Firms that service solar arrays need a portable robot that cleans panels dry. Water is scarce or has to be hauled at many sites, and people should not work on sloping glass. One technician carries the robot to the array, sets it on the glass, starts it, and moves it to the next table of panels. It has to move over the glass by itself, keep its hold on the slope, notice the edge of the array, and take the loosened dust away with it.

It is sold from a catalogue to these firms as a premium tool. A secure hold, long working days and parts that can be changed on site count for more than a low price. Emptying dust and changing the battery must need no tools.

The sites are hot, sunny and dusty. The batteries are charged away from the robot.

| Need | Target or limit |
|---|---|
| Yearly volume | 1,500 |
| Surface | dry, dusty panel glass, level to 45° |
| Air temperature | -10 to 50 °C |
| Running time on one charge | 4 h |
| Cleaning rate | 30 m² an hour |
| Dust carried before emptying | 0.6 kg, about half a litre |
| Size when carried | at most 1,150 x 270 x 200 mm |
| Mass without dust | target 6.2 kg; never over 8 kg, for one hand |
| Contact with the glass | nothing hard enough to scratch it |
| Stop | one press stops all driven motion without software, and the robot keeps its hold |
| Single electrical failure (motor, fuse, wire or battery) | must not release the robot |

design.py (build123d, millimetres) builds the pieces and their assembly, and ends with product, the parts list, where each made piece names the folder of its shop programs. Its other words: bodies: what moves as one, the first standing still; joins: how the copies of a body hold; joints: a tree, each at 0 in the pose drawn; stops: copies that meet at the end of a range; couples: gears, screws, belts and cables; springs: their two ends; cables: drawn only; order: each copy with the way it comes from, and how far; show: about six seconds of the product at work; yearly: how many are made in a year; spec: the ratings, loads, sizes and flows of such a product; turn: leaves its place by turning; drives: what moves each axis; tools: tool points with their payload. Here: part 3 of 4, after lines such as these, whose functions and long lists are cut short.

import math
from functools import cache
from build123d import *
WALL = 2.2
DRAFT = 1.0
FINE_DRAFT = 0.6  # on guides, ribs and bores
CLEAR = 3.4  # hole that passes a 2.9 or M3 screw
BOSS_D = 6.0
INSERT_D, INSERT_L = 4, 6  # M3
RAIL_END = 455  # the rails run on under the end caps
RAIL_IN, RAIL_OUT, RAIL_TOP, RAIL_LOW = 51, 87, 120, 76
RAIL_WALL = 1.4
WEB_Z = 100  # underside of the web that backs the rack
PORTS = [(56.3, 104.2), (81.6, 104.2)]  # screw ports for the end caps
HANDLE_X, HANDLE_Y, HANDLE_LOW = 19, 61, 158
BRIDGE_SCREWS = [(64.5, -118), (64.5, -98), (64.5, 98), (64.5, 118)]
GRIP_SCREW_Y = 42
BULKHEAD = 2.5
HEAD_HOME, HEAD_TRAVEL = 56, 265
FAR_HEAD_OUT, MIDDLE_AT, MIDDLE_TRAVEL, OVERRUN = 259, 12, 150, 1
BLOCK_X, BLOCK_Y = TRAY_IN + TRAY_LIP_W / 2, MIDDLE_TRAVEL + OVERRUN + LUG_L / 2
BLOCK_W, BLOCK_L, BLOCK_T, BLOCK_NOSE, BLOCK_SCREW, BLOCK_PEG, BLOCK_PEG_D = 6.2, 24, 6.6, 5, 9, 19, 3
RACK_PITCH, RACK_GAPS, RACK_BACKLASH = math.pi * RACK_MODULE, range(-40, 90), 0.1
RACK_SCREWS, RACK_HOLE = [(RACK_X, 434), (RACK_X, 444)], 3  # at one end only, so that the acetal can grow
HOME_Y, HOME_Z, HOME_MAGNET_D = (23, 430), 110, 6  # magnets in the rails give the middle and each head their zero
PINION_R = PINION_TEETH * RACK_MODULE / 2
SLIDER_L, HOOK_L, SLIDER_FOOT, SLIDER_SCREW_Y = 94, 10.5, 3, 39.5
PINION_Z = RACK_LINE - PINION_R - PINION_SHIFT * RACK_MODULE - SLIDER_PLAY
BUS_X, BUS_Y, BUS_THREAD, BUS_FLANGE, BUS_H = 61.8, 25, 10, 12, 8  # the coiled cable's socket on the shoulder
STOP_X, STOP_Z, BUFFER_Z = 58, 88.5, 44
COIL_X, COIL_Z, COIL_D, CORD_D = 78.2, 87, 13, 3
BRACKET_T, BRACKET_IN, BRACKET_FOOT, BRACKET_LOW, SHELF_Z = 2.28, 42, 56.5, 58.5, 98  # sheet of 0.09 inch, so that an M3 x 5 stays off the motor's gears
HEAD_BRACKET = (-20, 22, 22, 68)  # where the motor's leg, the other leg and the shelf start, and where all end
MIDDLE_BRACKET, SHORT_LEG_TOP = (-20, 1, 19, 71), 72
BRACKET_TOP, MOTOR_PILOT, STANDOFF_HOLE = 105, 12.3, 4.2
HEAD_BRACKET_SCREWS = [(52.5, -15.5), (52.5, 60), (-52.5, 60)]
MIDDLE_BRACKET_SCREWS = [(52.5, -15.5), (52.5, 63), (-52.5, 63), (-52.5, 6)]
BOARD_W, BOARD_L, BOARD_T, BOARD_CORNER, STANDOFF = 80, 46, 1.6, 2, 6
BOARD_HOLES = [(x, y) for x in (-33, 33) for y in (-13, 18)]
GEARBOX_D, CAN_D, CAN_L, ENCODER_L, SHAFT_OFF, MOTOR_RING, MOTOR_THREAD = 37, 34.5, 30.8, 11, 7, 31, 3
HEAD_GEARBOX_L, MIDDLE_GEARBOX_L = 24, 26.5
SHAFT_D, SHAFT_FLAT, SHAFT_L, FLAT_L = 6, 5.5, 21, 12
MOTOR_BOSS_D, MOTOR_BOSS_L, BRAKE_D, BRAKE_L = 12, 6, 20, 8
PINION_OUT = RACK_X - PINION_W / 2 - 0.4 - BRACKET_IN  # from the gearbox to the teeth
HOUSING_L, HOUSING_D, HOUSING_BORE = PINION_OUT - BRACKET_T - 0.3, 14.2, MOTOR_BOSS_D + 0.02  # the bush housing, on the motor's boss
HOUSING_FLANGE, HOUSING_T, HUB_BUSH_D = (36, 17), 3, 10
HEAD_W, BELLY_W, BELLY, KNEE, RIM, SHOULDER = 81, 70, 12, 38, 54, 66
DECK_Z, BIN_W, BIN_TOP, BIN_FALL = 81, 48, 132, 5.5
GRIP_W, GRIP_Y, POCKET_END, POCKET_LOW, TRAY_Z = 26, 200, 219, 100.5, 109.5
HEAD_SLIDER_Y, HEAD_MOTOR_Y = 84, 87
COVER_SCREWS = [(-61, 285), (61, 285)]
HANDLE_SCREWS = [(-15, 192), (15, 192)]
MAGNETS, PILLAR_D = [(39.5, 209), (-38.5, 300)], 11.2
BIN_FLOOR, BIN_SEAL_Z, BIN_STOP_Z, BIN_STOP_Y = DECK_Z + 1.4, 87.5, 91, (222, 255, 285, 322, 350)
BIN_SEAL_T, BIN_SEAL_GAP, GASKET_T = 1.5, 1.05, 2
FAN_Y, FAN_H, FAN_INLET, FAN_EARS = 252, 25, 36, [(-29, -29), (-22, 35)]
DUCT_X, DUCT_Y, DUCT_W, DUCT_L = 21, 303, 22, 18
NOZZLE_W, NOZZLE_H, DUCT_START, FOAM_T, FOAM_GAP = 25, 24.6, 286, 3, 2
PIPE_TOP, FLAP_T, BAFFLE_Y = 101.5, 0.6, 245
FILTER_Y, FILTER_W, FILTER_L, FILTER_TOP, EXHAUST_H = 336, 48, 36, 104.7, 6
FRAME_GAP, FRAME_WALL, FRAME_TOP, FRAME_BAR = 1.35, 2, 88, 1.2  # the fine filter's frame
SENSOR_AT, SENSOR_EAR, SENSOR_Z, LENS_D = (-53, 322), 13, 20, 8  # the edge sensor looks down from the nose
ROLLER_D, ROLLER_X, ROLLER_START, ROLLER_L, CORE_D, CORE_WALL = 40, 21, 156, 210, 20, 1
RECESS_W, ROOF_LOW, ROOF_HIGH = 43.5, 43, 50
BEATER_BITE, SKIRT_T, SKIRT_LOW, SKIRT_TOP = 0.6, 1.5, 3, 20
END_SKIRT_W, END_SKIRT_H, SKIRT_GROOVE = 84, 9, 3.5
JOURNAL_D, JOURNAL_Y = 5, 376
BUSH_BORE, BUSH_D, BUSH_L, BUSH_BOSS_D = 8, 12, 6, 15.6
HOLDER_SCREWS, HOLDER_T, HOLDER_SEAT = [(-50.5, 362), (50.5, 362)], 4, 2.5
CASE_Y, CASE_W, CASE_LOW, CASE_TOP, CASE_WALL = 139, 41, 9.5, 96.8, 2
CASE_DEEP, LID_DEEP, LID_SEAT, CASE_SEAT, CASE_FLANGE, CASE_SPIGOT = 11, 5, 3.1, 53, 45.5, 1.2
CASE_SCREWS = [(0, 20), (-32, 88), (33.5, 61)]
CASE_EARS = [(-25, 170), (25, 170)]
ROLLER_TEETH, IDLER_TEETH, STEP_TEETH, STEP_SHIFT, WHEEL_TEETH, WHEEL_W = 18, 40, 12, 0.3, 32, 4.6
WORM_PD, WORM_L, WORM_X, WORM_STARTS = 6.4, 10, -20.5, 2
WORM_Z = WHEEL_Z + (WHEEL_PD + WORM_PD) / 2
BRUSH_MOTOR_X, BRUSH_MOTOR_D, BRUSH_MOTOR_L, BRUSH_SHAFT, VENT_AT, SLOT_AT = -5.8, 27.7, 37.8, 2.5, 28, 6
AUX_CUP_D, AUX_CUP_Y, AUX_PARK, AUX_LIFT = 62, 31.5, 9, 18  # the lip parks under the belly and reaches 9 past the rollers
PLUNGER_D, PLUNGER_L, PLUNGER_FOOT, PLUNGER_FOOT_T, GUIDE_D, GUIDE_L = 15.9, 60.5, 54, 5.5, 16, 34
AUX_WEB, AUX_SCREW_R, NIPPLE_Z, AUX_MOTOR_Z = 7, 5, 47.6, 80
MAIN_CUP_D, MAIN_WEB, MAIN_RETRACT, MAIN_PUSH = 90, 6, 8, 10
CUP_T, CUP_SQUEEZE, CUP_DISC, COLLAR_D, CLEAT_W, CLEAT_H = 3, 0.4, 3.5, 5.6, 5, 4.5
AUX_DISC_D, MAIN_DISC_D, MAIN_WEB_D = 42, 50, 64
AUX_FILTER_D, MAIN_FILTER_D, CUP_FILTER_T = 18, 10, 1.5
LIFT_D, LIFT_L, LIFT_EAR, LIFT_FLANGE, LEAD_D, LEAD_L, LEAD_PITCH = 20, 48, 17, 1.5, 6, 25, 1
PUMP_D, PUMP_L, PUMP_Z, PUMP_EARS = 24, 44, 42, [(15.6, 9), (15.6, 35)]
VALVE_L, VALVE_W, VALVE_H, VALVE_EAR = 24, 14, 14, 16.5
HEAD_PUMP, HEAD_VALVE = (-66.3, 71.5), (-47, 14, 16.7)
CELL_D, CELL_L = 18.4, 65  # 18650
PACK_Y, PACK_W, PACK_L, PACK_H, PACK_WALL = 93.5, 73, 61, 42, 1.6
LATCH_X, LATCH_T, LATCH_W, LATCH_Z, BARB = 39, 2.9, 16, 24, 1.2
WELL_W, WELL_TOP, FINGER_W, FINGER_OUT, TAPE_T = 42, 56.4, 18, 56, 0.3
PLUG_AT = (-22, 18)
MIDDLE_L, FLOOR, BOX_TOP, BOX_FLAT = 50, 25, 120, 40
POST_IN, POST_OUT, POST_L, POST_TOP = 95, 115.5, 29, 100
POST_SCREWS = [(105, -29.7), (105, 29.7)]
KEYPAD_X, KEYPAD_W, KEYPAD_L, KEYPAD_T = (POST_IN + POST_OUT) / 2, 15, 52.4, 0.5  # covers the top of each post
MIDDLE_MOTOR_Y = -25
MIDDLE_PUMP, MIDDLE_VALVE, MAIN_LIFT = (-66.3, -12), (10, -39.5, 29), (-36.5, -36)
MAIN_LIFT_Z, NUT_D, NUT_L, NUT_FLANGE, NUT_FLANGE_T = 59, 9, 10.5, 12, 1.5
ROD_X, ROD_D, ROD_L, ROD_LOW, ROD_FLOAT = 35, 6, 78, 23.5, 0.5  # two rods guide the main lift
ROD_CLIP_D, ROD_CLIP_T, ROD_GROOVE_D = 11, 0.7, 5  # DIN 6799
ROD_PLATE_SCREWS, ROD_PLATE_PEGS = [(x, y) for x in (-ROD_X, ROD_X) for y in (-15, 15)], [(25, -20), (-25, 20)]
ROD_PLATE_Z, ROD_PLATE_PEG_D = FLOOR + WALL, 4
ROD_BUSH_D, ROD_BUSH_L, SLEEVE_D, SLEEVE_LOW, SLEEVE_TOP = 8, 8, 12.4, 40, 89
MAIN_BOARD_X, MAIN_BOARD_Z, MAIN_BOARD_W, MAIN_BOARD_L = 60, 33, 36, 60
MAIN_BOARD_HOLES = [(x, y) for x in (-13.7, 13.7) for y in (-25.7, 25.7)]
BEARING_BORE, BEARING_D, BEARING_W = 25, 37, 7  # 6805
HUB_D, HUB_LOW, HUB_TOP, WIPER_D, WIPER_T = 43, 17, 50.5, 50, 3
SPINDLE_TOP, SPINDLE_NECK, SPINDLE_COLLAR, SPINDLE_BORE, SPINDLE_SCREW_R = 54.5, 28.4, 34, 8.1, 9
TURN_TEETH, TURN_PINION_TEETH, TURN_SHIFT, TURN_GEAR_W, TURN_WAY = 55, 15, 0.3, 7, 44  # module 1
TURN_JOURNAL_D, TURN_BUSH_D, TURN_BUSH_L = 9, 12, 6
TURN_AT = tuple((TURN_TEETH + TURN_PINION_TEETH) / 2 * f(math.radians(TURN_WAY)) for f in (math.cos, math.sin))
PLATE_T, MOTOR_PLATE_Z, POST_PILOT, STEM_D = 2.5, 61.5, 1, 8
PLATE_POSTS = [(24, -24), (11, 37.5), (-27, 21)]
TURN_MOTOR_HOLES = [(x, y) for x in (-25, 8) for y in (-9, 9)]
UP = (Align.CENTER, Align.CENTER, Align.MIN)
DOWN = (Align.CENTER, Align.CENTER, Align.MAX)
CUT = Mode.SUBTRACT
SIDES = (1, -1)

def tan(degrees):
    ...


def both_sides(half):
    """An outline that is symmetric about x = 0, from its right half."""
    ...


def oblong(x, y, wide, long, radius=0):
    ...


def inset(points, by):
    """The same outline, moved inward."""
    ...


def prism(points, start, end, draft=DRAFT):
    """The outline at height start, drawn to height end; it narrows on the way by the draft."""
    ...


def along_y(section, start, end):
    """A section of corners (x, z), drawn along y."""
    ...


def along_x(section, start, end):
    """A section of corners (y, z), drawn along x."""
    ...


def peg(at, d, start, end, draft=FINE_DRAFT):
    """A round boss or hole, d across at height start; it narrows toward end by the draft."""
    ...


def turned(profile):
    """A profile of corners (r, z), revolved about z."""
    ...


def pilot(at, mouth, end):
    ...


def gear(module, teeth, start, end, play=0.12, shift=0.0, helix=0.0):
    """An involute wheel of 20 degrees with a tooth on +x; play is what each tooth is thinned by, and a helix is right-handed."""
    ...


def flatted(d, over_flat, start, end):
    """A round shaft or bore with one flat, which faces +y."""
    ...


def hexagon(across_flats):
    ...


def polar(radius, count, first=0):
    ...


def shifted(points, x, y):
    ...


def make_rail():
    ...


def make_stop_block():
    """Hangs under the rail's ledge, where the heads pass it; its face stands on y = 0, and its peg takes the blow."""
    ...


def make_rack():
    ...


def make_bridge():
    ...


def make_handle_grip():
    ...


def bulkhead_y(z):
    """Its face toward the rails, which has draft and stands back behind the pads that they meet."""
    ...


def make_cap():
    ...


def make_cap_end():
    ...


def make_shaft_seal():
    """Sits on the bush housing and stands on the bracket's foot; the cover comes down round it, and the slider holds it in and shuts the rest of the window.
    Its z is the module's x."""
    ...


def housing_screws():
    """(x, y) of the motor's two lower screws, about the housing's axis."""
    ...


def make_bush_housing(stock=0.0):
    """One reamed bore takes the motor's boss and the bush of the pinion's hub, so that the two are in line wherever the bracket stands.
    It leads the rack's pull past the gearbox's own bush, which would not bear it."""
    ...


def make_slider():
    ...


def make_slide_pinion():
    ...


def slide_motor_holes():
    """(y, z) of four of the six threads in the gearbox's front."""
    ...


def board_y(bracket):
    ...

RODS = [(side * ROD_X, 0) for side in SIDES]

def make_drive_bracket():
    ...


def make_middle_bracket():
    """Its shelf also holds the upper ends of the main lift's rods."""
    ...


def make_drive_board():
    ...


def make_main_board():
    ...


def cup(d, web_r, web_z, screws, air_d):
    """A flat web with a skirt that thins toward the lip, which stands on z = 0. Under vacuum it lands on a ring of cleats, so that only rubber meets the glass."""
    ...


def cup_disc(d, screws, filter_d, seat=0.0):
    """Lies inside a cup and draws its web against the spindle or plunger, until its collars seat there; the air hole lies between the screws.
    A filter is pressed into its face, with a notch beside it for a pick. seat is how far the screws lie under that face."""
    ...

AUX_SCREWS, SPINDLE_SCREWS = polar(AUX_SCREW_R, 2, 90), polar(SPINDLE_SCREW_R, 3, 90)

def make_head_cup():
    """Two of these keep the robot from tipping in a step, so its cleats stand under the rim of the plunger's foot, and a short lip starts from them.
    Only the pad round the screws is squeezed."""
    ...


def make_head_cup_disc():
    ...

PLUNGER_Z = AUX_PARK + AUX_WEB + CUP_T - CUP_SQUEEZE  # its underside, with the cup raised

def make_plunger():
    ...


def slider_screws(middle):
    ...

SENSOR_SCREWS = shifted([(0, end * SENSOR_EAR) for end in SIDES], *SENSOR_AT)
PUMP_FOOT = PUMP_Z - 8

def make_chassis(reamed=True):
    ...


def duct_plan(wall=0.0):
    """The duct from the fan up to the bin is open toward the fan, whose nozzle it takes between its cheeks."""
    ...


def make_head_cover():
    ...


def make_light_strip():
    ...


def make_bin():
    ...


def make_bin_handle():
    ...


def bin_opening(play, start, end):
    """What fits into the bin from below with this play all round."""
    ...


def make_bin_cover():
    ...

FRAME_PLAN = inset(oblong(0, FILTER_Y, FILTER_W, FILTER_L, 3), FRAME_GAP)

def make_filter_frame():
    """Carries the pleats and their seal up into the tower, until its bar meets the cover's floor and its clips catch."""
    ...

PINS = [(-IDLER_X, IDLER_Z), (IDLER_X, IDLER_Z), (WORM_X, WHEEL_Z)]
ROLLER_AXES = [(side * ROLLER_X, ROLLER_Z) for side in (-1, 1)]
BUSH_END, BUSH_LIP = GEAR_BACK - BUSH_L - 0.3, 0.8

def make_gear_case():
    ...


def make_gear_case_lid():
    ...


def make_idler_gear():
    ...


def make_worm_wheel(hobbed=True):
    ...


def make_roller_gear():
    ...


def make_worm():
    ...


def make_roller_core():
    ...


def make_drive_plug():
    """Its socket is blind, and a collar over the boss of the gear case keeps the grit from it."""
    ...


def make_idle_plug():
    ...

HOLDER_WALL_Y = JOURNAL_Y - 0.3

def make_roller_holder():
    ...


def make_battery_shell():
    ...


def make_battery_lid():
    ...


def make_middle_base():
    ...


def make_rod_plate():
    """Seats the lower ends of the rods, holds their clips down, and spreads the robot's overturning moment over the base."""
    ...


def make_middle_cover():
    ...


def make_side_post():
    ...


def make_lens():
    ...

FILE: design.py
def carrier_plate():
    """With the arm that reaches to the lift's nut, and the ribs under both."""
    low, deep, side = HUB_TOP - PLATE_T, HUB_TOP - NUT_L + NUT_FLANGE_T, ROD_X + SLEEVE_D / 2 + 0.3
    plan = [(28, -33.5, 6), (side, -14, 4), (side, 14, 4), (34.5, 32, 8), (12, 45, 6), (-33, 25.5, 6), (-side, 14, 4), (-side, -14, 4), (-12, -24, 4)]
    toward_nut, reach = Rot(0, 0, math.degrees(math.atan2(MAIN_LIFT[1], MAIN_LIFT[0]))), math.hypot(*MAIN_LIFT)
    with BuildPart() as plate:
        add([prism(plan, low, HUB_TOP, 1.5), toward_nut * prism(oblong(reach / 2, 0, reach, 12), low, HUB_TOP, 1.5)])
        add([toward_nut * prism(oblong(reach / 2, y, reach, 2.4), low, deep, 2) for y in (-4.5, 4.5)])
        add([prism(oblong(0, y, 2 * ROD_X, 2.4), low, deep, 2) for y in (-4.5, 4.5)])
        add([peg(at, d, low, end, 2) for at, d, under in ((MAIN_LIFT, NUT_D + 5, deep), (TURN_AT, TURN_BUSH_D + 4.4, HUB_TOP - TURN_BUSH_L)) for end in (HUB_TOP, under)])
    return plate.part


def bearing_seat(mouth, way, stock=0.0):
    """Corners (r, z) of a K7 seat for a 6805 bearing, from its lead-in to its shoulder; as cast it has stock and draft."""
    seat, lead_in = (BEARING_D - 0.01) / 2 - stock, 0.5 + stock
    return [(seat + lead_in, mouth), (seat, mouth + way * lead_in), (seat - stock, mouth + way * BEARING_W)]


def carrier_bores():
    """(place, diameter, top, bottom) of the reamed holes for the rods' bushes, the pinion's bush and the lift's nut."""
    sleeves = [(at, ROD_BUSH_D, SLEEVE_TOP, SLEEVE_LOW) for at in RODS]
    return sleeves + [(TURN_AT, TURN_BUSH_D, HUB_TOP, HUB_TOP - TURN_BUSH_L), (MAIN_LIFT, NUT_D, HUB_TOP, HUB_TOP - NUT_L + NUT_FLANGE_T)]


def make_carrier(stock=0.0):
    """Rides on the two rods, with a bush at each end of two long sleeves."""
    low = HUB_TOP - PLATE_T
    fin = both_sides([(13, low), (13, HUB_TOP), (4, MOTOR_PLATE_Z + 6)])
    with BuildPart() as carrier:
        add([carrier_plate(), peg((0, 0), HUB_D, low, HUB_LOW, DRAFT)])
        add([peg(at, SLEEVE_D, low, end, draft) for at in RODS for end, draft in ((SLEEVE_TOP, DRAFT), (SLEEVE_LOW, 2))])
        add([along_x(fin, x - 2, x + 2) & prism(oblong(x, 0, 3, 30), low, SLEEVE_TOP, 1.5) for x, _ in RODS])
        add(peg((0, 0), BEARING_D - 3.9, HUB_TOP, HUB_LOW, -2), mode=CUT)
        add([turned([(0, mouth), *bearing_seat(mouth, way, stock), (0, mouth + way * BEARING_W)]) for mouth, way in ((HUB_LOW, 1), (HUB_TOP, -1))], mode=CUT)
        for at in PLATE_POSTS:
            add([peg(at, CLEAR + 0.2, HUB_TOP, low, 3), peg(at, BOSS_D + 0.7, HUB_TOP - POST_PILOT, HUB_TOP, -6)], mode=CUT)
        for at, d, top, bottom in carrier_bores():
            cored = [peg(at, d - 2 * stock, end, (top + bottom) / 2, 2.5) for end in (top, bottom)]
            add(cored if stock else peg(at, d, top, bottom, 0), mode=CUT)
    return carrier.part


def make_lift_nut():
    low = HUB_TOP - NUT_L
    with BuildPart() as nut:  # its flange takes the pull of the cup
        add(turned([(LEAD_D / 2, low), *nut_profile(), (LEAD_D / 2, HUB_TOP)]))  # M6
    return nut.part


def nut_profile():
    r, low = NUT_D / 2 + 0.03, HUB_TOP - NUT_L
    return [(NUT_FLANGE / 2, low), (NUT_FLANGE / 2, low + NUT_FLANGE_T), (r, low + NUT_FLANGE_T), (r, HUB_TOP - 0.4), (r - 0.4, HUB_TOP)]


def make_motor_plate():
    low, top = MOTOR_PLATE_Z, MOTOR_PLATE_Z + PLATE_T
    x, y = TURN_AT
    plan = [(ROD_X - 7, -34, 4), (ROD_X - 7, y - 16.5, 1), (x + 14.5, y - 16.5, 3), (x + 14.5, y + 18, 4), (0, y + 18, 6), (-36, 22, 4), (-7, -7, 6)]
    with BuildPart() as plate:
        add([prism(plan, low, top), peg((0, 0), STEM_D + 4.4, top, top + 1.5)])
        add([peg(at, BOSS_D + 0.6, HUB_TOP - POST_PILOT, low, -FINE_DRAFT) for at in PLATE_POSTS])  # their ends sit in pockets of the carrier
        add([pilot(at, HUB_TOP - POST_PILOT, low) for at in PLATE_POSTS], mode=CUT)
        add(peg((0, 0), STEM_D + 0.3, low, top + 1.5, -0.5), mode=CUT)  # the elbow's stem finds the spindle's bore, and is then bonded here
        add([peg(at, CLEAR, low, top, 0) for at in shifted(TURN_MOTOR_HOLES, *TURN_AT)] + [peg(TURN_AT, 10.2, low, top, 0)], mode=CUT)
    return plate.part


SPINDLE_LOW = MAIN_WEB + CUP_T - CUP_SQUEEZE
RING_TOP = SPINDLE_LOW + 3
SEAL_D, SEAL_DEEP = 11.55, 2.6  # O-ring 8 x 2, squeezed by 11% on the elbow's stem
SPACER_L, SPACER_BORE, CLAMP_GAP = HUB_TOP - HUB_LOW - 2 * BEARING_W, BEARING_BORE + 0.1, 0.3


def spindle_profile():
    """The outside, from the cup upward, as corners (r, z). The lower bearing is pressed on, and the upper one slides."""
    tight, free, neck, collar = BEARING_BORE / 2 + 0.005, BEARING_BORE / 2 - 0.01, SPINDLE_NECK / 2, SPINDLE_COLLAR / 2
    seat = HUB_LOW + BEARING_W
    return [(neck - 0.4, SPINDLE_LOW), (neck, SPINDLE_LOW + 0.4), (neck, RING_TOP), (collar, RING_TOP), (collar, RING_TOP + 2.5), (neck, RING_TOP + 2.5),
            (neck, HUB_LOW), (tight, HUB_LOW), (tight, seat), (free, seat + 1), (free, SPINDLE_TOP - 0.6), (free - 0.6, SPINDLE_TOP)]


def make_spindle():
    bore, seal = SPINDLE_BORE / 2, SEAL_D / 2
    with BuildPart() as spindle:
        add(turned(spindle_profile() + [(seal, SPINDLE_TOP), (seal, SPINDLE_TOP - SEAL_DEEP), (bore, SPINDLE_TOP - SEAL_DEEP), (bore, SPINDLE_LOW)]))
        for z, way in ((SPINDLE_LOW, 1), (SPINDLE_TOP, -1)):  # M3
            add([peg(at, 3, z, z + way * 8, 0) for at in SPINDLE_SCREWS] + [peg(at, 2.5, z, z + way * 10, 0) for at in SPINDLE_SCREWS], mode=CUT)
    return spindle.part


def make_bearing_spacer():
    with BuildPart() as spacer:  # as long as the carrier's shoulders are apart
        Cylinder(SPINDLE_NECK / 2, SPACER_L, align=UP)
        Cylinder(SPACER_BORE / 2, SPACER_L, align=UP, mode=CUT)
    return spacer.part


WHEEL_LOW, WHEEL_TOP, WHEEL_BORE = HUB_TOP + 0.8, HUB_TOP + 0.8 + TURN_GEAR_W, BEARING_BORE + 0.04
WHEEL_HOLES, WHEEL_HOLE_D = polar(20, 6), 9


def make_turn_wheel():
    """Its hub clamps both inner rings and the spacer; it stays clear of the spindle's end."""
    with BuildPart() as wheel:
        add([gear(1, TURN_TEETH, WHEEL_LOW, WHEEL_TOP, shift=-TURN_SHIFT), peg((0, 0), SPINDLE_NECK, WHEEL_LOW, HUB_TOP, 0)])
        add([peg((0, 0), WHEEL_BORE, HUB_TOP, SPINDLE_TOP + CLAMP_GAP, 0), peg((0, 0), STEM_D + 0.5, HUB_TOP, WHEEL_TOP, 0)], mode=CUT)
        add([peg(at, d, HUB_TOP, WHEEL_TOP, 0) for holes, d in ((SPINDLE_SCREWS, 3.1), (WHEEL_HOLES, WHEEL_HOLE_D)) for at in holes], mode=CUT)
    return wheel.part


PINION_LOW, PINION_TOP, TURN_JOURNAL_LOW = HUB_TOP + 0.6, WHEEL_TOP + 0.4, HUB_TOP - TURN_BUSH_L


def turn_pinion_profile():
    """The outside of its blank, from the journal's end upward, as corners (r, z)."""
    r, tip = TURN_JOURNAL_D / 2 - 0.025, TURN_PINION_TEETH / 2 + 1 + TURN_SHIFT
    return [(r - 0.4, TURN_JOURNAL_LOW), (r, TURN_JOURNAL_LOW + 0.4), (r, PINION_LOW), (tip, PINION_LOW), (tip, PINION_TOP)]


def make_turn_pinion():
    with BuildPart() as pinion:  # its journal runs in a bush of the carrier, which halves the load on the motor's own
        add(gear(1, TURN_PINION_TEETH, PINION_LOW, PINION_TOP, shift=TURN_SHIFT))
        add(turned([(0, TURN_JOURNAL_LOW), *turn_pinion_profile()[:3], (0, PINION_LOW)]))
        add(flatted(SHAFT_D + 0.04, SHAFT_FLAT + 0.04, TURN_JOURNAL_LOW, PINION_TOP), mode=CUT)
    return pinion.part


def make_main_cup():
    lip, web = MAIN_CUP_D / 2, MAIN_WEB_D / 2
    ear = along_y([(web + 6, MAIN_WEB - 2), (lip - 0.5, 0.6), (lip - 0.7, MAIN_WEB + CUP_T, 2), (web + 6.2, MAIN_WEB + CUP_T, 2)], -3, 3)
    with BuildPart() as rubber:
        add(cup(MAIN_CUP_D, web, MAIN_WEB, SPINDLE_SCREWS, 4))
        add(ear & prism(oblong(lip, 0, 30, 4), 0, MAIN_WEB + CUP_T))  # a finger lifts the lip by this ear, and frees the cup without power
    return rubber.part


def make_main_cup_bracket():
    return cup_disc(MAIN_DISC_D, SPINDLE_SCREWS, MAIN_FILTER_D)


def make_pressure_ring():
    with BuildPart() as ring:  # spreads the spindle's load over the cup
        add(turned([(SPINDLE_NECK / 2 + 0.1, SPINDLE_LOW), (MAIN_WEB_D / 2, SPINDLE_LOW), (MAIN_WEB_D / 2 - 0.1, RING_TOP - 1.2),
                    (22, RING_TOP), (SPINDLE_NECK / 2 + 0.15, RING_TOP)]))
    return ring.part


# Bought parts, modelled simply

def rod(d, start, end, at=(0, 0)):
    return peg(at, d, start, end, 0)


def block(x, y, wide, long, start, end, radius=0):
    return prism(oblong(x, y, wide, long, radius), start, end, 0)


def ring(inner, outer, start, end):
    return turned([(inner / 2, start), (outer / 2, start), (outer / 2, end), (inner / 2, end)])


def cross_recess(top, wide):
    return [block(0, 0, a, b, top - wide / 2.2, top) for a, b in ((wide, 0.7), (0.7, wide))]


def make_tapping_screw(long):
    with BuildPart() as screw:
        add(turned([(0, -long), (0.3, -long), (1.45, 2.3 - long), (1.45, 0), (2.75, 0), (2.75, 1.4), (1.8, 2.4), (0, 2.4)]))
        add(cross_recess(2.4, 2.9), mode=CUT)
    return screw.part


def make_pan_screw(long):
    with BuildPart() as screw:
        add(turned([(0, -long), (1.15, -long), (1.5, 0.35 - long), (1.5, 0), (2.8, 0), (2.8, 1.1), (1.6, 2.4), (0, 2.4)]))
        add(cross_recess(2.4, 2.9), mode=CUT)
    return screw.part


def make_countersunk_screw(long):
    with BuildPart() as screw:
        add(turned([(0, -long), (1.2, -long), (1.5, 0.3 - long), (1.5, -1.86), (3.36, 0), (0, 0)]))
        add(prism(hexagon(2), 0, -1.3, 0), mode=CUT)
    return screw.part


def make_sleeve(inner, outer, start, end):
    """Bearing rings, bushes, standoffs and inserts."""
    with BuildPart() as sleeve:
        add(ring(inner, outer, start, end))
    return sleeve.part


def make_pin(d, long):
    with BuildPart() as pin:
        Cylinder(d / 2, long, align=UP)
        chamfer(pin.edges().filter_by(GeomType.CIRCLE), 0.25)
    return pin.part


def make_o_ring():
    with BuildPart() as seal:
        Torus(5, 1)
    return seal.part


def make_end_stop():
    with BuildPart() as pad:
        Cone(3.35, 4, 3, align=DOWN)
    return pad.part


def make_slide_motor(gearbox):
    """Its brake sits between the can and the encoder."""
    middle, back = (0, -SHAFT_OFF), -gearbox - CAN_L
    board = back - BRAKE_L
    with BuildPart() as motor:
        add([rod(GEARBOX_D, 0, -gearbox, middle), rod(CAN_D, -gearbox, back, middle), rod(MOTOR_BOSS_D, 0, MOTOR_BOSS_L)])
        add([rod(14, back, back - ENCODER_L, middle), rod(CAN_D - 2, board, board - 1.6, middle)])  # encoder magnet and board
        add([rod(BRAKE_D, back, board, middle), block(-13.4, -SHAFT_OFF, 6, 15, board, board + 5.5)])  # brake, and plug for six wires
        add([rod(3, 0, -MOTOR_THREAD, at) for at in shifted(polar(MOTOR_RING / 2, 6, 30), *middle)] + [rod(SHAFT_D + 0.06, -6, MOTOR_BOSS_L)], mode=CUT)
    return motor.part


def make_guide_rod():
    groove = ROD_PLATE_Z - ROD_LOW
    with BuildPart() as shaft:
        add(make_pin(ROD_D, ROD_L))
        add(ring(ROD_GROOVE_D, ROD_D + 1, groove - ROD_CLIP_T - 0.05, groove), mode=CUT)
    return shaft.part


def make_rod_clip():
    with BuildPart() as clip:
        add(ring(ROD_GROOVE_D, ROD_CLIP_D, 0, ROD_CLIP_T))
        add(block(ROD_CLIP_D / 2, 0, ROD_CLIP_D, 0.8 * ROD_GROOVE_D, 0, ROD_CLIP_T), mode=CUT)
    return clip.part


def make_flatted_shaft(start, end, flat_from):
    with BuildPart() as shaft:
        add(rod(SHAFT_D, start, end))
        chamfer(shaft.edges().group_by(Axis.Z)[-1], 0.4)
        add(block(0, SHAFT_FLAT, 2 * SHAFT_D, SHAFT_D, flat_from, end), mode=CUT)
    return shaft.part


def make_turn_motor():
    with BuildPart() as motor:  # 46 x 32 worm gearbox; it hangs on its face at z = 0, the motor lies at -x
        add([block(-8.5, 0, 46, 32, 0, -25, 3), rod(10, 0, 0.8)])
        add([Plane.YZ * rod(d, start, end, (0, -12.5)) for d, start, end in ((24.4, -31.5, -62.5), (10, -62.5, -64), (22, -64, -66.5))])
        add([rod(3, 0, -5, at) for at in TURN_MOTOR_HOLES] + [rod(SHAFT_D + 0.1, -24, 1)], mode=CUT)
    return motor.part


def make_lift_motor():
    top = LIFT_FLANGE + LIFT_L
    with BuildPart() as motor:
        add(prism([(LIFT_EAR + 9, 0, 3.6), (0, 12.5, 10), (-LIFT_EAR - 9, 0, 3.6), (0, -12.5, 10)], 0, LIFT_FLANGE, 0))
        add([rod(LIFT_D, LIFT_FLANGE, 19), rod(LIFT_D, 19, top - 6) & block(0, 0, LIFT_D, 15.4, 0, top), rod(5, top - 6, top - 4), rod(16, top - 4, top)])
        add([rod(CLEAR, 0, LIFT_FLANGE, (side * LIFT_EAR, 0)) for side in SIDES] + [rod(4.06, 0, 8)], mode=CUT)
        add(ring(4, 7.06, 3.97, 6.03), mode=CUT)
    return motor.part


def make_lead_screw():
    with BuildPart() as screw:  # its collar runs in the motor's thrust bearing
        add(turned([(0, -LEAD_L), (2.4, -LEAD_L), (3, 0.6 - LEAD_L), (3, -0.1), (2, -0.1), (2, 4), (3.5, 4), (3.5, 6), (0, 6)]))
    return screw.part


def make_brush_motor():
    with BuildPart() as motor:
        add([rod(BRUSH_MOTOR_D, 0, -BRUSH_MOTOR_L), rod(10, 0, 2), rod(9, -BRUSH_MOTOR_L, -BRUSH_MOTOR_L - 2)])
        add([block(side * 9.5, 0, 0.5, 2.8, -BRUSH_MOTOR_L, -BRUSH_MOTOR_L - 5) for side in SIDES])
        add([rod(BRUSH_SHAFT + 0.06, -12, 2)] + [block(0, side * BRUSH_MOTOR_D / 2, 2.5, 4, -VENT_AT - 3.2, 3.2 - VENT_AT) for side in SIDES], mode=CUT)
        add([block(0, side * BRUSH_MOTOR_D / 2, 2.5, 4, -SLOT_AT - 2.2, 2.2 - SLOT_AT) for side in SIDES], mode=CUT)
    return motor.part


def make_fan():
    with BuildPart() as housing:
        add([rod(67, 0, FAN_H, (0.5, 0)), block(DUCT_X, 21, NOZZLE_W, 42, 0, NOZZLE_H), rod(30, FAN_H, FAN_H + 1)])
        add([Rot(0, 0, math.degrees(math.atan2(y, x))) * block(math.hypot(x, y) - 3, 0, 14, 8, 9, 11, 3.9) for x, y in FAN_EARS])
        add([rod(63.4, 1.8, FAN_H - 1.8, (0.5, 0)), block(DUCT_X, 21, DUCT_W - 0.6, 42.2, 1.8, NOZZLE_H - 1.8), rod(FAN_INLET, 0, 2)], mode=CUT)
        add(rod(22, 13, FAN_H - 1))  # the brushless motor's stator
        add([rod(CLEAR, 9, 11, at) for at in FAN_EARS] + [rod(3.06, 13, 22)], mode=CUT)
    return housing.part


def make_impeller():
    with BuildPart() as impeller:
        add(turned([(0, 10.5), (13, 10.5), (13, 20.6), (27, 20.6), (27, 22), (11.6, 22), (11.6, 12.9), (1.5, 12.9), (1.5, 21.9), (0, 21.9)]))
        add([Rot(0, 0, turn) * Pos(21.5, 0) * Rot(0, 0, -40) * block(0, 0, 11, 1, 3.5, 21) for turn in range(0, 360, 30)])
    return impeller.part


def make_duct_seal():
    """Foam tape round the fan's nozzle and under the duct's rim, drawn at its free thickness; the cover squeezes it by a third."""
    roof, half = ROOF_HIGH + WALL, NOZZLE_W / 2 + FOAM_T
    band = shifted(both_sides([(half, 0), (half, NOZZLE_H + FOAM_T, FOAM_T + 0.2)]), DUCT_X, roof)
    with BuildPart() as seal:
        add(prism(duct_plan(4.5), roof, roof + FOAM_T, 0) - prism(duct_plan(-1.5), roof, roof + FOAM_T, 0))
        add(along_y(band, DUCT_START, DUCT_START + 8))
        add(block(DUCT_X, DUCT_START, NOZZLE_W, 16, roof, roof + NOZZLE_H), mode=CUT)
    return seal.part


def make_pump():
    with BuildPart() as pump:  # lies along y in its rubber foot, the suction nozzle at -y
        add([Plane.XZ * rod(d, start, end) for d, start, end in ((PUMP_D, 0, -18), (PUMP_D - 3, -18, -PUMP_L))])
        add([Plane.XZ * rod(3.4, 0, 6, (x, 0)) for x in (6, -5)])
        add([block(x - 4, y, 15, 8, PUMP_FOOT - PUMP_Z, PUMP_FOOT - PUMP_Z + 2, 2) for x, y in PUMP_EARS])
        add([rod(CLEAR, -PUMP_D, 0, at) for at in PUMP_EARS], mode=CUT)
    return pump.part


def make_valve():
    with BuildPart() as valve:
        add([block(0, 0, VALVE_L, VALVE_W, 0, VALVE_H, 1.5), block(0, 0, 2 * VALVE_EAR + 7, 7, 5, 6.5, 3)])
        add([rod(3.4, VALVE_H, VALVE_H + 6, (side * 6, 0)) for side in SIDES])
        add([rod(CLEAR, 5, 6.5, (side * VALVE_EAR, 0)) for side in SIDES], mode=CUT)
    return valve.part


def make_nipple():
    with BuildPart() as nipple:
        add(turned([(0.8, -6), (1.5, -6), (1.5, 0), (2.5, 0), (2.5, 4.5), (1.4, 4.5), (1.4, 8), (1.8, 8), (1.3, 10), (0.8, 10)]))
    return nipple.part


def make_elbow():
    with BuildPart() as elbow:
        add([rod(STEM_D, -19, 0), block(0, 0, 10, 10, 0, 8, 1), Plane.YZ * rod(3.4, -4, -11, (0, 4.5))])
        chamfer(elbow.edges().group_by(Axis.Z)[0], 0.8)
        add([rod(5, -19, 5.5), Plane.YZ * rod(2, 0, -11, (0, 4.5))], mode=CUT)
    return elbow.part


def make_bus_socket():
    with BuildPart() as socket:
        add([rod(BUS_FLANGE, 0, 2), rod(BUS_THREAD, -6, BUS_H), rod(7, -6, -8)])
        add(rod(7, BUS_H, 3), mode=CUT)
    return socket.part


def make_socket_nut():
    with BuildPart() as nut:
        add(prism(hexagon(BUS_FLANGE), 0, -2, 0))
        add(rod(BUS_THREAD, 0, -2), mode=CUT)
    return nut.part


def make_cell_pack():
    low, pitch = BELLY + PACK_WALL, CELL_D + 0.1
    top = low + 2 * pitch + 0.2
    with BuildPart() as pack:  # three in series, two in parallel, between two holders with their nickel strips
        add([Plane.YZ * rod(CELL_D, -CELL_L / 2, CELL_L / 2, (k * pitch, low + 0.1 + (row + 0.5) * pitch)) for k in (-1, 0, 1) for row in (0, 1)])
        add([block(side * (CELL_L / 2 - 0.6), 0, 4, 3 * pitch + 0.6, low, top, 1.9) for side in SIDES])
        add(block(0, 8, CELL_L, 30, top, top + 1.4))  # protection board
        add(block(*PLUG_AT, 12.6, 4.6, top + 1, WELL_TOP + 7))  # blade plug
    return pack.part


def make_battery_socket():
    with BuildPart() as socket:
        add([block(0, 0, 16.6, 8.6, -6.4, 5), block(0, 0, 31, 7, 0, 1.5, 3)])
        add([block(0, 0, 12.8, 4.8, -6.4, -1.8)] + [rod(CLEAR, 0, 1.5, (side * 12, 0)) for side in SIDES], mode=CUT)
    return socket.part

def make_edge_sensor():
    with BuildPart() as sensor:
        add([block(0, 0, 10, 18, -4, 5, 2), block(0, 0, 7, 2 * SENSOR_EAR + 7, 0, 1.5, 3)])
        add([rod(CLEAR, 0, 1.5, (0, end * SENSOR_EAR)) for end in SIDES] + [rod(5, -4, -3)], mode=CUT)
    return sensor.part


def make_keypad():
    with BuildPart() as keypad:
        add(block(KEYPAD_X, 0, KEYPAD_W, KEYPAD_L, POST_TOP, POST_TOP + KEYPAD_T, 4.4))
    return keypad.part


def make_filter():
    with BuildPart() as mesh:
        add(block(0, FILTER_Y, FILTER_W + 2.6, FILTER_L + 2.6, FILTER_TOP, FILTER_TOP + 0.6, 4.4))
    return mesh.part


def make_fine_filter():
    """Glued into its frame; 15 pleats give it 150 cm2."""
    top, pitch, long = FILTER_TOP - 2.4, 2.6, FILTER_L - 2 * (FRAME_GAP + FRAME_WALL) - 2
    with BuildPart() as pleats:
        add(prism(inset(FRAME_PLAN, FRAME_WALL + 0.05), BIN_FLOOR, top, 0))
        add([block(k * pitch, FILTER_Y, 0.9, long, top, BIN_FLOOR + 0.5) for k in range(-7, 8)], mode=CUT)
        add([block((k + 0.5) * pitch, FILTER_Y, 0.9, long, BIN_FLOOR, top - 0.5) for k in range(-7, 7)], mode=CUT)
    return pleats.part


def make_filter_seal():
    """Round the filter's frame, drawn at its free thickness; the tower squeezes it by a third."""
    with BuildPart() as seal:
        add(prism(inset(FRAME_PLAN, -GASKET_T), BIN_FLOOR, FRAME_TOP))
        add(prism(FRAME_PLAN, BIN_FLOOR, FRAME_TOP), mode=CUT)
    return seal.part


def make_cup_filter(d):
    """Drawn at its free size, for a seat of d."""
    with BuildPart() as disc:
        Cylinder((d + 0.5) / 2, CUP_FILTER_T, align=UP)
    return disc.part


def make_dust_flap():
    with BuildPart() as flap:  # stuck down along its edge next to the filter; the fan's air lifts it
        add(block(DUCT_X, DUCT_Y, DUCT_W + 3.4, DUCT_L + 3.4, PIPE_TOP, PIPE_TOP + FLAP_T, 2))
    return flap.part


def make_bin_seal():
    """Round the cover's rim, above the barbs' windows; drawn at its free thickness."""
    with BuildPart() as seal:
        add(bin_opening(BIN_SEAL_GAP + 0.1 - BIN_SEAL_T, BIN_SEAL_Z, BIN_STOP_Z - 0.5))
        add(bin_opening(BIN_SEAL_GAP + 0.1, BIN_SEAL_Z, BIN_STOP_Z), mode=CUT)
    return seal.part


def make_pipe_gasket():
    """Under the bin, round the pipe's foot; drawn at its free thickness."""
    with BuildPart() as gasket:
        add(block(DUCT_X, DUCT_Y, DUCT_W + 11.6, DUCT_L + 11.6, BIN_FLOOR, BIN_FLOOR - GASKET_T, 6))
        add(block(DUCT_X, DUCT_Y, DUCT_W + 6, DUCT_L + 6, BIN_FLOOR, BIN_FLOOR - GASKET_T, 3.2), mode=CUT)
    return gasket.part


SKIRT_Y = (CASE_Y + CASE_DEEP + SKIRT_T, JOURNAL_Y - 3.5)
END_SKIRTS = [Pos(0, CASE_Y + CASE_DEEP + SKIRT_T / 2, CASE_LOW + 2.5), Pos(0, HOLDER_WALL_Y, BELLY - HOLDER_T + SKIRT_GROOVE)]


def make_side_skirt():
    wall = lambda z: RECESS_W - (z - BELLY + 1) * tan(DRAFT)
    half = (SKIRT_Y[1] - SKIRT_Y[0]) / 2
    with BuildPart() as strip:
        add(along_y([(wall(z) - inward, z) for z, inward in ((SKIRT_LOW, 0), (SKIRT_TOP, 0), (SKIRT_TOP, SKIRT_T), (SKIRT_LOW, SKIRT_T))], -half, half))
    return strip.part


def make_end_skirt():
    with BuildPart() as strip:
        add(block(0, 0, END_SKIRT_W, SKIRT_T, 0, -END_SKIRT_H))
    return strip.part


def make_window_tape():
    """Covers the hole that the mould leaves over a battery latch."""
    wall, top = lambda z: WELL_W + 0.5 + WALL - (z - BELLY + 1) * tan(FINE_DRAFT), WELL_TOP + WALL
    section = [(wall(LATCH_Z), LATCH_Z), (wall(LATCH_Z) + TAPE_T, LATCH_Z), (wall(top) + TAPE_T, top + TAPE_T), (WELL_W - 6, top + TAPE_T), (WELL_W - 6, top), (wall(top), top)]
    with BuildPart() as tape:
        add(along_y(section, -LATCH_W / 2 - 3, LATCH_W / 2 + 3))
    return tape.part


def make_coiled_cable(long):
    """Its turns are drawn as ridges on a tube."""
    turns, r = 40, COIL_D / 2
    ridges = [(r - dip, (k + step) * long / turns) for k in range(turns) for dip, step in ((CORD_D / 2, 0), (0, 0.5))]
    with BuildPart() as coil:
        add(turned(ridges + [(r - CORD_D / 2, long), (1, long), (1, long - 1), (r - CORD_D, long - 1), (r - CORD_D, 1), (1, 1), (1, 0)]))
    return coil.part


# Where things stand

TURNED, DOWNWARD = Rot(0, 0, 180), Rot(180, 0, 0)
PAIR = [Location(), TURNED]
HEAD_OUT = [HEAD_HOME + FAR_HEAD_OUT, HEAD_HOME]  # the far head, the near head
HEADS = [side * Pos(0, out) for side, out in zip(PAIR, HEAD_OUT)]
MIDDLE = Pos(0, MIDDLE_AT)
SLIDERS = [head * Pos(0, HEAD_SLIDER_Y) for head in HEADS] + [MIDDLE]
DRIVES = [head * Pos(0, HEAD_MOTOR_Y) for head in HEADS] + [MIDDLE * Pos(0, MIDDLE_MOTOR_Y)]
DRIVE_OUT = [out + HEAD_MOTOR_Y for out in HEAD_OUT] + [MIDDLE_AT + MIDDLE_MOTOR_Y]
SLIDE_MOTORS = [drive * Plane((BRACKET_IN, 0, PINION_Z), x_dir=(0, -1, 0), z_dir=(1, 0, 0)).location for drive in DRIVES]
SLIDE_SHAFTS = [motor * Rot(0, 0, math.degrees((out - round(out / RACK_PITCH) * RACK_PITCH) / PINION_R) - 90) for motor, out in zip(SLIDE_MOTORS, DRIVE_OUT)]
HOUSINGS = [drive * Plane.YZ.offset(BRACKET_IN + BRACKET_T).location * Pos(0, PINION_Z) for drive in DRIVES]
BLOCKS = [rail * Pos(BLOCK_X, end * BLOCK_Y) * turn for rail in PAIR for end, turn in zip(SIDES, PAIR)]
BOARDS = [drive * Pos(0, board_y(kind), SHELF_Z + STANDOFF) for drive, kind in zip(DRIVES, (HEAD_BRACKET, HEAD_BRACKET, MIDDLE_BRACKET))]
BUS_SOCKETS = [frame * Pos(BUS_X, BUS_Y, SHOULDER) for frame in SLIDERS + [MIDDLE * TURNED]]
LIFTS = [head * Pos(0, AUX_CUP_Y, AUX_MOTOR_Z) * Rot(0, 0, 90) for head in HEADS] + [MIDDLE * Pos(*MAIN_LIFT, MAIN_LIFT_Z)]
PUMPS = [head * Pos(*HEAD_PUMP, PUMP_Z) for head in HEADS] + [MIDDLE * Pos(*MIDDLE_PUMP, PUMP_Z)]
VALVES = [head * Pos(*HEAD_VALVE) for head in HEADS] + [MIDDLE * Pos(*MIDDLE_VALVE)]
CUPS = [head * Pos(0, AUX_CUP_Y, AUX_PARK) for head in HEADS]
CASES = [head * Plane.XZ.offset(-CASE_Y).location for head in HEADS]
BRUSH_MOTORS = [case * Plane((BRUSH_MOTOR_X, WORM_Z, 0), x_dir=(0, 1, 0), z_dir=(-1, 0, 0)).location for case in CASES]
ROLLERS = [head * Plane((x, ROLLER_START, z), x_dir=(1, 0, 0), z_dir=(0, 1, 0)).location for head in HEADS for x, z in ROLLER_AXES]
FANS = [head * Pos(0, FAN_Y, ROOF_HIGH + WALL) for head in HEADS]
PACKS = [head * Pos(0, PACK_Y) for head in HEADS]
SOCKETS = [pack * Pos(*PLUG_AT, WELL_TOP + 9) for pack in PACKS]
POSTS = [MIDDLE * side for side in PAIR]
TURN_MOTOR = MIDDLE * Pos(*TURN_AT, MOTOR_PLATE_Z + PLATE_T) * DOWNWARD
BEARINGS = [MIDDLE * Pos(0, 0, z) for z in (HUB_LOW, HUB_TOP - BEARING_W)]
COIL_ENDS = [way * MIDDLE_AT + SLIDER_L / 2 - 0.2 for way in SIDES]
COIL_LONG = [out + HEAD_SLIDER_Y + SLIDER_L / 2 - 3 - start for out, start in zip(HEAD_OUT, COIL_ENDS)]
COILS = [side * Plane((COIL_X, start, COIL_Z), z_dir=(0, 1, 0)).location for side, start in zip(PAIR, COIL_ENDS)]


def meshing(first, first_teeth, first_turn, second, second_teeth):
    """How far the second wheel is turned so that its teeth stand in the first one's gaps."""
    way = math.degrees(math.atan2(second[1] - first[1], second[0] - first[0]))
    return way + 180 - (0.5 - (way - first_turn) * first_teeth / 360 % 1) * 360 / second_teeth


WHEEL_TURN = 90  # a tooth stands under the worm
IDLER_TURNS = [meshing(PINS[2], STEP_TEETH, WHEEL_TURN, PINS[0], IDLER_TEETH)]
IDLER_TURNS += [meshing(PINS[0], IDLER_TEETH, IDLER_TURNS[0], PINS[1], IDLER_TEETH)]
ROLLER_TURNS = [meshing(pin, IDLER_TEETH, turn, axis, ROLLER_TEETH) for pin, turn, axis in zip(PINS, IDLER_TURNS, ROLLER_AXES)]
TURN_PINION_TURN = meshing((0, 0), TURN_TEETH, 0, TURN_AT, TURN_PINION_TEETH)


def spots(frames, points, z, way=Location()):
    """Places at each point (x, y) and height z of each frame."""
    return [frame * Pos(*at, z) * way for frame in frames for at in points]


if __name__ == "__main__":
    tapping = {long: make_tapping_screw(long) for long in (8, 9.5, 13)}
    pan = {long: make_pan_screw(long) for long in (5, 6, 8, 10)}
    countersunk = {long: make_countersunk_screw(long) for long in (8, 12)}
    magnet = make_pin(8, 3)
    slide_shaft = make_flatted_shaft(-5.9, SHAFT_L, SHAFT_L - FLAT_L)
    place = lambda piece, frames: [frame * piece for frame in frames]
    assembly = Compound(children=[
        *place(make_rail(), PAIR),  # Rail
        Location() * make_bridge(),  # Bridge-1
        *place(tapping[9.5], spots(PAIR, BRIDGE_SCREWS, RAIL_TOP - RAIL_WALL, DOWNWARD)),  # Bridge screw
        Location() * make_handle_grip(),  # Handle grip-1
        *place(tapping[9.5], spots(PAIR, [(0, GRIP_SCREW_Y)], HANDLE_LOW + 6 - WALL, DOWNWARD)),  # Grip screw
        *place(make_cap(), PAIR),  # End cap
        *place(make_cap_end(), PAIR),  # Cap end
        *place(tapping[13], [end * Pos(side * x, RAIL_END + BULKHEAD + WALL, z) * Rot(-90, 0, 0) for end in PAIR for side in SIDES for x, z in PORTS]),  # Cap screw
        *place(make_end_stop(), [end * Pos(side * STOP_X, bulkhead_y(STOP_Z), STOP_Z) * Rot(FINE_DRAFT - 90, 0, 0) for end in PAIR for side in SIDES]),  # End stop
        *place(make_rack(), PAIR),  # Rack
        *place(tapping[8], spots(PAIR, RACK_SCREWS, WEB_Z + RAIL_WALL)),  # Rack screw
        *place(make_pin(HOME_MAGNET_D, 3), spots(PAIR, [(RAIL_IN, y) for y in HOME_Y], HOME_Z, Rot(0, 90, 0))),  # Home magnet
        *place(make_stop_block(), BLOCKS),  # Stop block
        *place(pan[10], spots(BLOCKS, [(0, BLOCK_SCREW)], RAIL_LOW - BLOCK_T, DOWNWARD)),  # Block screw
        COILS[0] * make_coiled_cable(COIL_LONG[0]),  # Far coiled cable-1
        COILS[1] * make_coiled_cable(COIL_LONG[1]),  # Near coiled cable-1

        *place(make_slider(), [frame * side for frame in SLIDERS for side in PAIR]),  # Slider
        *place(tapping[13], spots(SLIDERS, slider_screws(0), SHOULDER + SLIDER_FOOT)),  # Slider screw
        *place(make_drive_bracket(), DRIVES[:2]),  # Drive bracket
        DRIVES[2] * make_middle_bracket(),  # Middle bracket-1
        *place(tapping[9.5], spots(DRIVES[:2], HEAD_BRACKET_SCREWS, BRACKET_LOW + BRACKET_T)),  # Bracket screw
        *place(tapping[9.5], spots(DRIVES[2:], MIDDLE_BRACKET_SCREWS, BRACKET_LOW + BRACKET_T)),  # Middle bracket screw
        *place(make_slide_motor(HEAD_GEARBOX_L), SLIDE_MOTORS[:2]),  # Head slide motor
        *place(slide_shaft, SLIDE_SHAFTS[:2]),  # Head slide shaft
        SLIDE_MOTORS[2] * make_slide_motor(MIDDLE_GEARBOX_L),  # Middle slide motor-1
        SLIDE_SHAFTS[2] * slide_shaft,  # Middle slide shaft-1
        *place(pan[5], [drive * Pos(BRACKET_IN + BRACKET_T, y, z) * Rot(0, 90, 0) for drive in DRIVES for y, z in slide_motor_holes() if z > PINION_Z]),  # Motor screw
        *place(make_bush_housing(), HOUSINGS),  # Bush housing
        *place(countersunk[8], spots(HOUSINGS, housing_screws(), HOUSING_T)),  # Housing screw
        *place(make_sleeve(HUB_BUSH_D, HOUSING_BORE + 0.03, -BUSH_L, 0), spots(HOUSINGS, [(0, 0)], HOUSING_L)),  # Hub bush
        *place(make_slide_pinion(), spots(SLIDE_SHAFTS, [(0, 0)], PINION_OUT)),  # Slide pinion
        *place(make_shaft_seal(), [drive * Plane.YZ.location for drive in DRIVES]),  # Shaft seal
        *place(make_bus_socket(), BUS_SOCKETS),  # Bus socket
        *place(make_socket_nut(), spots(BUS_SOCKETS, [(0, 0)], -WALL)),  # Socket nut
        *place(make_sleeve(3, STANDOFF_HOLE, 0, STANDOFF), spots(BOARDS, BOARD_HOLES, -STANDOFF)),  # Standoff
        *place(make_drive_board(), BOARDS),  # Drive board
        *place(pan[6], spots(BOARDS, BOARD_HOLES, BOARD_T)),  # Board screw
        *place(make_lift_motor(), LIFTS),  # Lift motor
        *place(make_lead_screw(), LIFTS),  # Lead screw
        *place(tapping[9.5], spots(LIFTS, [(side * LIFT_EAR, 0) for side in SIDES], LIFT_FLANGE)),  # Lift screw
        *place(make_pump(), PUMPS),  # Vacuum pump
        *place(tapping[9.5], spots(PUMPS, PUMP_EARS, PUMP_FOOT - PUMP_Z + 2)),  # Pump screw
        *place(make_valve(), VALVES),  # Vacuum valve
        *place(tapping[8], spots(VALVES, [(side * VALVE_EAR, 0) for side in SIDES], 6.5)),  # Valve screw

        *place(make_chassis(), HEADS),  # Head chassis
        *place(make_head_cover(), HEADS),  # Head cover
        *place(tapping[9.5], spots(HEADS, COVER_SCREWS, SHOULDER)),  # Cover screw
        *place(make_light_strip(), HEADS),  # Light strip
        *place(magnet, spots(HEADS, MAGNETS, DECK_Z - 3)),  # Deck magnet
        *place(make_bin(), HEADS),  # Dust bin
        *place(make_bin_handle(), HEADS),  # Bin handle
        *place(tapping[9.5], spots(HEADS, HANDLE_SCREWS, POCKET_LOW - WALL, DOWNWARD)),  # Handle screw
        *place(make_bin_cover(), HEADS),  # Bin cover
        *place(magnet, spots(HEADS, MAGNETS, DECK_Z)),  # Bin magnet
        *place(make_filter(), HEADS),  # Filter mesh
        *place(make_filter_frame(), HEADS),  # Filter frame
        *place(make_fine_filter(), HEADS),  # Fine filter
        *place(make_filter_seal(), HEADS),  # Filter seal
        *place(make_dust_flap(), HEADS),  # Dust flap
        *place(make_bin_seal(), HEADS),  # Bin seal
        *place(make_pipe_gasket(), HEADS),  # Pipe gasket
        *place(make_fan(), FANS),  # Fan
        *place(make_impeller(), FANS),  # Impeller
        *place(make_duct_seal(), HEADS),  # Duct seal
        *place(tapping[9.5], spots(FANS, FAN_EARS, 11)),  # Fan screw
        *place(make_plunger(), spots(HEADS, [(0, AUX_CUP_Y)], PLUNGER_Z)),  # Plunger
        *place(make_nipple(), spots(HEADS, [(-PLUNGER_D / 2, AUX_CUP_Y)], NIPPLE_Z, Rot(0, -90, 0))),  # Hose nipple
        *place(make_head_cup(), CUPS),  # Head cup
        *place(make_head_cup_disc(), spots(CUPS, [(0, 0)], AUX_WEB - CUP_DISC)),  # Head cup disc
        *place(countersunk[12], spots(CUPS, AUX_SCREWS, AUX_WEB - CUP_DISC + CUP_FILTER_T, DOWNWARD)),  # Head cup screw
        *place(make_cup_filter(AUX_FILTER_D), spots(CUPS, [(0, 0)], AUX_WEB - CUP_DISC)),  # Head cup filter
        *place(make_gear_case(), CASES),  # Gear case
        *place(make_gear_case_lid(), CASES),  # Gear case lid
        *place(tapping[9.5], spots(CASES, CASE_SCREWS, LID_SEAT)),  # Lid screw
        *place(tapping[9.5], spots(HEADS, CASE_EARS, CASE_SEAT + 2.4)),  # Gear case screw
        *place(make_pin(3, 16), spots(CASES, PINS, -CASE_DEEP - 1.5)),  # Gear pin
        *place(make_sleeve(BUSH_BORE, BUSH_D, 0, BUSH_L), spots(CASES, ROLLER_AXES, BUSH_END)),  # Bush
        *place(make_brush_motor(), BRUSH_MOTORS),  # Brush motor
        *place(make_pin(BRUSH_SHAFT, 31.9), spots(BRUSH_MOTORS, [(0, 0)], -11.9)),  # Brush motor shaft
        *place(make_worm(), spots(BRUSH_MOTORS, [(0, 0)], BRUSH_MOTOR_X - WORM_X, Rot(0, 0, 180))),  # Worm
        *place(make_worm_wheel(), spots(CASES, PINS[2:], 0, Rot(0, 0, WHEEL_TURN))),  # Worm wheel
        *place(make_idler_gear(), [case * Pos(*at) * Rot(0, 0, turn) for case in CASES for at, turn in zip(PINS, IDLER_TURNS)]),  # Idler gear
        *place(make_roller_gear(), [case * Pos(*at) * Rot(0, 0, turn) for case in CASES for at, turn in zip(ROLLER_AXES, ROLLER_TURNS)]),  # Roller gear
        *place(make_drive_plug(), [roller * Rot(0, 0, -turn) for roller, turn in zip(ROLLERS, 2 * ROLLER_TURNS)]),  # Drive plug
        *place(make_roller_core(), ROLLERS),  # Roller core
        *place(make_sleeve(CORE_D + 0.1, ROLLER_D, 0, ROLLER_L), ROLLERS),  # Fibre sleeve
        *place(make_idle_plug(), spots(ROLLERS, [(0, 0)], ROLLER_L, DOWNWARD)),  # Idle plug
        *place(make_roller_holder(), HEADS),  # Roller holder
        *place(make_sleeve(3, INSERT_D, -INSERT_L, 0), spots(HEADS, HOLDER_SCREWS, BELLY, DOWNWARD)),  # Holder insert
        *place(pan[8], spots(HEADS, HOLDER_SCREWS, BELLY - HOLDER_SEAT, DOWNWARD)),  # Holder screw
        *place(make_side_skirt(), [head * Pos(0, sum(SKIRT_Y) / 2) * side for head in HEADS for side in PAIR]),  # Side skirt
        *place(make_end_skirt(), [head * at for head in HEADS for at in END_SKIRTS]),  # End skirt
        *place(make_edge_sensor(), spots(HEADS, [SENSOR_AT], SENSOR_Z)),  # Edge sensor
        *place(tapping[8], spots(HEADS, SENSOR_SCREWS, SENSOR_Z + 1.5)),  # Sensor screw
        *place(make_lens(), spots(HEADS, [SENSOR_AT], BELLY)),  # Lens
        *place(make_battery_shell(), PACKS),  # Battery shell
        *place(make_battery_lid(), PACKS),  # Battery lid
        *place(make_cell_pack(), PACKS),  # Cell pack
        *place(make_battery_socket(), SOCKETS),  # Battery socket
        *place(tapping[8], spots(SOCKETS, [(side * 12, 0) for side in SIDES], 1.5)),  # Socket screw
        *place(make_window_tape(), [pack * side for pack in PACKS for side in PAIR]),  # Window tape

        MIDDLE * make_middle_base(),  # Middle base-1
        MIDDLE * make_middle_cover(),  # Middle cover-1
        MIDDLE * Pos(MAIN_BOARD_X, 0, MAIN_BOARD_Z) * make_main_board(),  # Main board-1
        *place(tapping[8], spots([MIDDLE * Pos(MAIN_BOARD_X, 0)], MAIN_BOARD_HOLES, MAIN_BOARD_Z + BOARD_T)),  # Main board screw
        *place(make_side_post(), POSTS),  # Side post
        *place(make_keypad(), POSTS),  # Keypad
        *place(tapping[9.5], spots(POSTS, POST_SCREWS, FLOOR, DOWNWARD)),  # Post screw
        *place(make_end_stop(), [side * Pos(0, MIDDLE_L + 0.5 - (BUFFER_Z - FLOOR) * tan(DRAFT), BUFFER_Z) * Rot(90 + DRAFT, 0, 0) for side in POSTS]),  # Buffer
        *place(make_guide_rod(), spots([MIDDLE], RODS, ROD_LOW)),  # Guide rod
        *place(make_rod_clip(), spots([MIDDLE], RODS, ROD_PLATE_Z - ROD_CLIP_T)),  # Rod clip
        MIDDLE * Pos(0, 0, ROD_PLATE_Z) * make_rod_plate(),  # Rod plate-1
        *place(tapping[8], spots([MIDDLE], ROD_PLATE_SCREWS, ROD_PLATE_Z + BRACKET_T)),  # Rod plate screw
        MIDDLE * Pos(0, 0, FLOOR + WALL) * make_sleeve(HUB_D - 1, WIPER_D, 0, WIPER_T),  # Wiper-1
        MIDDLE * make_carrier(),  # Carrier-1
        *place(make_sleeve(ROD_D + 0.04, ROD_BUSH_D + 0.04, 0, ROD_BUSH_L), [at for z in (SLEEVE_LOW, SLEEVE_TOP - ROD_BUSH_L) for at in spots([MIDDLE], RODS, z)]),  # Rod bush
        MIDDLE * Pos(*TURN_AT, HUB_TOP) * make_sleeve(TURN_JOURNAL_D, TURN_BUSH_D + 0.04, -TURN_BUSH_L, 0),  # Pinion bush-1
        MIDDLE * Pos(*MAIN_LIFT) * make_lift_nut(),  # Lift nut-1
        *place(make_sleeve(29.2, BEARING_D, 0, BEARING_W), BEARINGS),  # Outer ring
        *place(make_sleeve(BEARING_BORE, 28.8, 0, BEARING_W), BEARINGS),  # Inner ring
        MIDDLE * Pos(0, 0, HUB_LOW + BEARING_W) * make_bearing_spacer(),  # Bearing spacer-1
        MIDDLE * make_motor_plate(),  # Motor plate-1
        *place(tapping[9.5], spots([MIDDLE], PLATE_POSTS, HUB_TOP - PLATE_T, DOWNWARD)),  # Plate screw
        MIDDLE * Pos(0, 0, MOTOR_PLATE_Z + PLATE_T + 1.5) * make_elbow(),  # Hose elbow-1
        TURN_MOTOR * make_turn_motor(),  # Turn motor-1
        TURN_MOTOR * Rot(0, 0, 180 - TURN_PINION_TURN) * make_flatted_shaft(-23.9, 14, 3),  # Turn motor shaft-1
        *place(pan[6], spots([TURN_MOTOR], TURN_MOTOR_HOLES, PLATE_T)),  # Turn motor screw
        MIDDLE * Pos(*TURN_AT) * Rot(0, 0, TURN_PINION_TURN) * make_turn_pinion(),  # Turn pinion-1
        MIDDLE * make_spindle(),  # Spindle-1

        MIDDLE * Pos(0, 0, SPINDLE_TOP - SEAL_DEEP / 2) * make_o_ring(),  # Air seal-1
        MIDDLE * make_turn_wheel(),  # Turn wheel-1
        *place(pan[10], spots([MIDDLE], SPINDLE_SCREWS, WHEEL_TOP)),  # Wheel screw
        MIDDLE * make_pressure_ring(),  # Pressure ring-1
        MIDDLE * make_main_cup(),  # Main cup-1
        MIDDLE * Pos(0, 0, MAIN_WEB - CUP_DISC) * make_main_cup_bracket(),  # Main cup bracket-1
        *place(countersunk[12], spots([MIDDLE], SPINDLE_SCREWS, MAIN_WEB - CUP_DISC, DOWNWARD)),  # Main cup screw
        MIDDLE * Pos(0, 0, MAIN_WEB - CUP_DISC) * make_cup_filter(MAIN_FILTER_D),  # Main cup filter-1
    ])


# The product

def point(frame, x=0.0, y=0.0, z=0.0):
    return [round(v, 3) for v in (frame * Pos(x, y, z)).position]


def way(frame, x=0.0, y=0.0, z=1.0):
    return [round(a - b, 4) for a, b in zip((frame * Pos(x, y, z)).position, frame.position)]


def copies(unit, *kinds):
    """The copies that belong to a head or module; a kind is a name, or (name, how many each has)."""
    kinds = [(kind, 1) if isinstance(kind, str) else kind for kind in kinds]
    return [f"{name}-{unit * each + k + 1}" for name, each in kinds for k in range(each)]


def made(name, material, finish, **more):
    return {name: {"folder": name.lower().replace(" ", "_"), "material": material, "finish": finish, **more}}


def unit(bought, material, finish, grams, **more):
    return {"bought": bought, "material": material, "finish": finish, "grams": grams, **more}


def thread(d, pitch, start, end, male=False):
    return {"male": male, "d": d, "pitch": pitch, "from": list(start), "to": list(end)}


GREY, DARK, WHITE, ORANGE = "#b6b4af plastic", "#45423f plastic", "#ece9df plastic", "#f47a1f plastic"
HEAD_GEAR_MOTOR = "gear motor 37 mm, 100 : 1, 12 V 0.8 A, 60 rpm, 0.67 N m, encoder, spring brake of 10 mN m and 1 W on the motor"
MIDDLE_GEAR_MOTOR = "gear motor 37 mm, 150 : 1, 12 V 0.8 A, 40 rpm, 1 N m, encoder, spring brake of 10 mN m and 1 W on the motor"
WORM_GEAR_MOTOR = "worm gear motor 12 V 10 rpm, 2 N m, 1.3 A at stall, 46 x 32, shaft 6 mm, encoder"
